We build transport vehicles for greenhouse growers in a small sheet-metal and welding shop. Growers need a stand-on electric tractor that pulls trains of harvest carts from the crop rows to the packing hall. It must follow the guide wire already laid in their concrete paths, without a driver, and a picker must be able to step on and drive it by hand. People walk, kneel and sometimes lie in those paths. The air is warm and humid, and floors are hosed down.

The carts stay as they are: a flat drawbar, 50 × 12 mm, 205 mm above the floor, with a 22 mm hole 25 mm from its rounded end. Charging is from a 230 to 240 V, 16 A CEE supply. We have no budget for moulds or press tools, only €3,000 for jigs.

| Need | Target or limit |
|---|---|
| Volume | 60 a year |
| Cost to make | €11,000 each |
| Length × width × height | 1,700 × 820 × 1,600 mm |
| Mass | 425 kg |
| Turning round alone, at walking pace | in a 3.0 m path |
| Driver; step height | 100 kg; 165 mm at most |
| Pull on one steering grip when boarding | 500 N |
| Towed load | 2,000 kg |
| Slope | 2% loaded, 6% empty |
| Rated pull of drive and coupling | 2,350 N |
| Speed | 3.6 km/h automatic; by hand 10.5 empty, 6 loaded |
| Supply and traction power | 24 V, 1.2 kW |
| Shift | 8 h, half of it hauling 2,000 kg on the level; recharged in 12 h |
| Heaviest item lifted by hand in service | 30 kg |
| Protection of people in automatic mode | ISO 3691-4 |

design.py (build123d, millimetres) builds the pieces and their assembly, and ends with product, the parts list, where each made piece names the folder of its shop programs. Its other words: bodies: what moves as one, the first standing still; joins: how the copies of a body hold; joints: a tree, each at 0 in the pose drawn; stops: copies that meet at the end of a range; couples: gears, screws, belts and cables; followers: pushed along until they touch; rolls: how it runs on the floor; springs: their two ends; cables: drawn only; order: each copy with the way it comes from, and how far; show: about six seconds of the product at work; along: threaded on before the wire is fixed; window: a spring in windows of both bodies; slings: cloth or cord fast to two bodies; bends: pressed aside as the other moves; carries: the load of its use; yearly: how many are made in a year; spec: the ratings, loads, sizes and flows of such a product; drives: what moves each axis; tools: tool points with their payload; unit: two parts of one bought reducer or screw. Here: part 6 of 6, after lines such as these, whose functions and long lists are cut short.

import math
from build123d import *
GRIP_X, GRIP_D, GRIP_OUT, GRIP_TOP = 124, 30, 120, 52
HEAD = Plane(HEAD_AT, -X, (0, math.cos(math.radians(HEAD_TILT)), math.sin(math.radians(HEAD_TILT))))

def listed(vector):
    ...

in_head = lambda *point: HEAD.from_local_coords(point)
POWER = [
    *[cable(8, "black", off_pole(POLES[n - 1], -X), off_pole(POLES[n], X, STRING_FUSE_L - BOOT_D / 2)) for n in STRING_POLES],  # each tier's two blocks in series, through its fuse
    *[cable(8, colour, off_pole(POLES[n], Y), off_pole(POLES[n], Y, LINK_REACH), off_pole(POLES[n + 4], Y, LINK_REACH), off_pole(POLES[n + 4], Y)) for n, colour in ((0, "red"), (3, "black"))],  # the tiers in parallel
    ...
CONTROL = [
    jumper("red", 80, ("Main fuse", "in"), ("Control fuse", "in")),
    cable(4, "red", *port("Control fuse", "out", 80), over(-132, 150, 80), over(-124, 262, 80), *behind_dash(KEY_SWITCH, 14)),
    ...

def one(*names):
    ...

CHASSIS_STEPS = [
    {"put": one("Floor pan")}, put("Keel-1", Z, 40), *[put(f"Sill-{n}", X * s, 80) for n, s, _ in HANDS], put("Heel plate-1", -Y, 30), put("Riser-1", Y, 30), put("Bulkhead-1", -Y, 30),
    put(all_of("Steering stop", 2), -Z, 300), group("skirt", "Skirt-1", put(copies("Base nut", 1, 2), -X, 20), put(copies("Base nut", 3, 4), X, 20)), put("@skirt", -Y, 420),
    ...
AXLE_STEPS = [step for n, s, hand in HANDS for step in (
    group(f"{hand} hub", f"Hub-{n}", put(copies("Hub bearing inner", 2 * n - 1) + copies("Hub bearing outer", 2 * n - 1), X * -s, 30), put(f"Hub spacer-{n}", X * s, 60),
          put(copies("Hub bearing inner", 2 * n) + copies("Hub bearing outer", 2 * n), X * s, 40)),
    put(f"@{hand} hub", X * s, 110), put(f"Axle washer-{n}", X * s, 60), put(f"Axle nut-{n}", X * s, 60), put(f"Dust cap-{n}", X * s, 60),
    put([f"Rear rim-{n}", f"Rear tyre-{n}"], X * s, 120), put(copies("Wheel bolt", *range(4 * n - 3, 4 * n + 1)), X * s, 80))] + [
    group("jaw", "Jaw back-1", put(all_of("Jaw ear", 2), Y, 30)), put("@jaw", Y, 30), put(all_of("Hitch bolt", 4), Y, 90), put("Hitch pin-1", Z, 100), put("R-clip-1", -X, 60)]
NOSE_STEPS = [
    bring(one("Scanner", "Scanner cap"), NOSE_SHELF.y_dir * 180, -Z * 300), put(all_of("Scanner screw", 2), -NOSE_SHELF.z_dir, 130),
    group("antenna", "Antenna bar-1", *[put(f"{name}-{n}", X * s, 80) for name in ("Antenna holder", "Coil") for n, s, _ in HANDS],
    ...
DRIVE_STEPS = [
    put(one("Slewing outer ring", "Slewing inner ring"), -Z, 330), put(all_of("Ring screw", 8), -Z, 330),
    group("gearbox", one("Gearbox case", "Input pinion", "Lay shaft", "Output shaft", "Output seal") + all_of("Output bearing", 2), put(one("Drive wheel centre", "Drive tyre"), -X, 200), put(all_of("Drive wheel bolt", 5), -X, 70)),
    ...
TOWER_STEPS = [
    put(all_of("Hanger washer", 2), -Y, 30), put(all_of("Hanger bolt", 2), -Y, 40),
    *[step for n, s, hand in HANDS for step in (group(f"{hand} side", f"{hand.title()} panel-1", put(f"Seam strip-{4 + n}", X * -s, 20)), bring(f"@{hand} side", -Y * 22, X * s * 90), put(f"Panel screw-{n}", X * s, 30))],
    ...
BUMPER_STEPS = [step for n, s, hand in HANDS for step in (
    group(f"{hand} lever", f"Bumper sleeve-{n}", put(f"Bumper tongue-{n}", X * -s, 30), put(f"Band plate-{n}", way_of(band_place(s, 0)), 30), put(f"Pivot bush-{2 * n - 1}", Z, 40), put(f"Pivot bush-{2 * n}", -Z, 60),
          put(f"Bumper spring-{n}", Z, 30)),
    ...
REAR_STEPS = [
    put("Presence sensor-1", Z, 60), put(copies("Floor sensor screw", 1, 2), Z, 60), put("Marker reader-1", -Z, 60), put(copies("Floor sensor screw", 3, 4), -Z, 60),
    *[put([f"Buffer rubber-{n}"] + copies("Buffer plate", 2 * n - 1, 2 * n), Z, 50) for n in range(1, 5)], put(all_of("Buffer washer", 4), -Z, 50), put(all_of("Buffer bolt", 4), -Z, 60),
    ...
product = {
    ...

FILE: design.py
    # Rails. Battery, 24 V, 180 Ah: two tiers in parallel, each of two blocks in series with a 100 A fuse between them, linked in 16 mm2;
    # then the 160 A pole fuse, the 175 A plug and the 250 A isolator, in 25 mm2. All loads together take 156 A, 78 from each tier.
    # Traction, 24 V, 120 A by the inverter's limit: 125 A main fuse, 150 A contactor, inverter and back to the plug, in 25 mm2. Inverter U, V, W to the motor in 16 mm2.
    # Steering, 24 V, 30 A, from ahead of the contactor: steering fuse, steering controller and back to B-, in 6 mm2; the controller drives the steering motor.
    # Control, 24 V, 6.3 A: control fuse, key switch, safety relay; it feeds the inverter's and the steering controller's logic, and through them their sensors, horn, display, radio and beacon.
    # Guidance, 12 V, 2 A, from the converter by way of the steering controller: the board takes both coils and gives back their difference and their mean.
    # Charging: 240 V inlet, charger, 20 A through the 30 A charge fuse into the plug. The inlet earths charger and chassis; the charger bars driving, over CAN, while it is on mains.
    # Brake, 24 V, 1 A: through two instant contacts of the safety relay to the inverter's brake output, so that either of them applies it.
    # The inverter drives brake and horn, and reads motor encoder, presence sensor and head (display, throttle, horn button). It cuts the motor's current back as the winding's sensor runs hot.
    # The steering controller reads tiller sensor, marker reader and radio, and the wheel's angle twice, by the angle encoder and by the steering motor's own; if the two differ it calls a stop.
    # Stops. The scanner's stop field, either bumper switch or either stop button opens the safety relay. It cuts the brake's coil, the inverter's torque and the contactor at once, and the brake falls in
    # within 0.1 s: from 10.5 km/h tractor and driver stand after 2 m. The steering holds its course, on the relay's delayed output, until the wheel stands; then its torque is cut as well.
    # In automatic mode the tractor runs at 0.3 m/s, with a short field; wet loaded descents ask for 0.15, which is still to be set. A floor marker raises that to 1 m/s for a set level length, clear of bends, doors and stations, which the steering controller measures by the motor encoder.
    # There the scanner guards the path, and sees a body 200 mm high where each field begins: 3 m ahead of the hoop it slows the tractor to 0.6 m/s, and at 2.2 m it stops it.
    # From the full 1 m/s, with 2 t in tow and 850 N of grip, that stop takes 1.2 m; 244 N are enough for the 2.2. The hoop guards what steps in closer, and all the way that is run at 0.3 m/s:
    # it trips at 22 N after 62 mm, and on a dry level floor the train stands within 150 of the 239 mm that are left before the chin, on a dry loaded 2% descent within 206. Its own weight trips it only at 1 g sideways.
    # Nothing restarts by itself. The key chooses hand or automatic; the start button resets the relay and, in automatic mode, sends the tractor off after the horn has sounded.
    # In hand mode with a driver on the tread, the start button also mutes bumper and scanner for 10 s, in reverse only and at 1 km/h, to back off; the stop buttons are never muted.
    # With no power, the lever on the brake, under the front cover, frees the wheel only while it is held. At key-on the inverter tries the brake with the motor, and bars driving if it slips.
    "cables": POWER + CONTROL,
    "order": CHASSIS_STEPS + AXLE_STEPS + NOSE_STEPS + DRIVE_STEPS + TOWER_STEPS + BUMPER_STEPS + REAR_STEPS,
    "show": [{"move": {"throttle": 30, "traction": 360}, "seconds": 2}, {"move": {"throttle": 0}, "seconds": 0.3}, {"move": {"tiller": 60, "steering": 60}, "seconds": 1},
             {"move": {"tiller": -60, "steering": -60}, "seconds": 2}, {"move": {"tiller": 0, "steering": 0}, "seconds": 1}, {"move": {"throttle": -30, "traction": 0}, "seconds": 2}],
    "carries": [{"on": one("Tread plate"), "newtons": 1000}, {"on": one("Hitch pin"), "newtons": 2350, "way": [0, 1, 0]}],
    "spec": {"size": [1470, 700, 1430], "grams": 375000, "volts": 24, "watts": 1200,
             "loads": [{"on": "Handlebar-1", "newtons": 500, "way": listed(HEAD.z_dir), "at": listed(in_head(GRIP_X, 0, GRIP_OUT))}]}}  # the driver boards by one grip
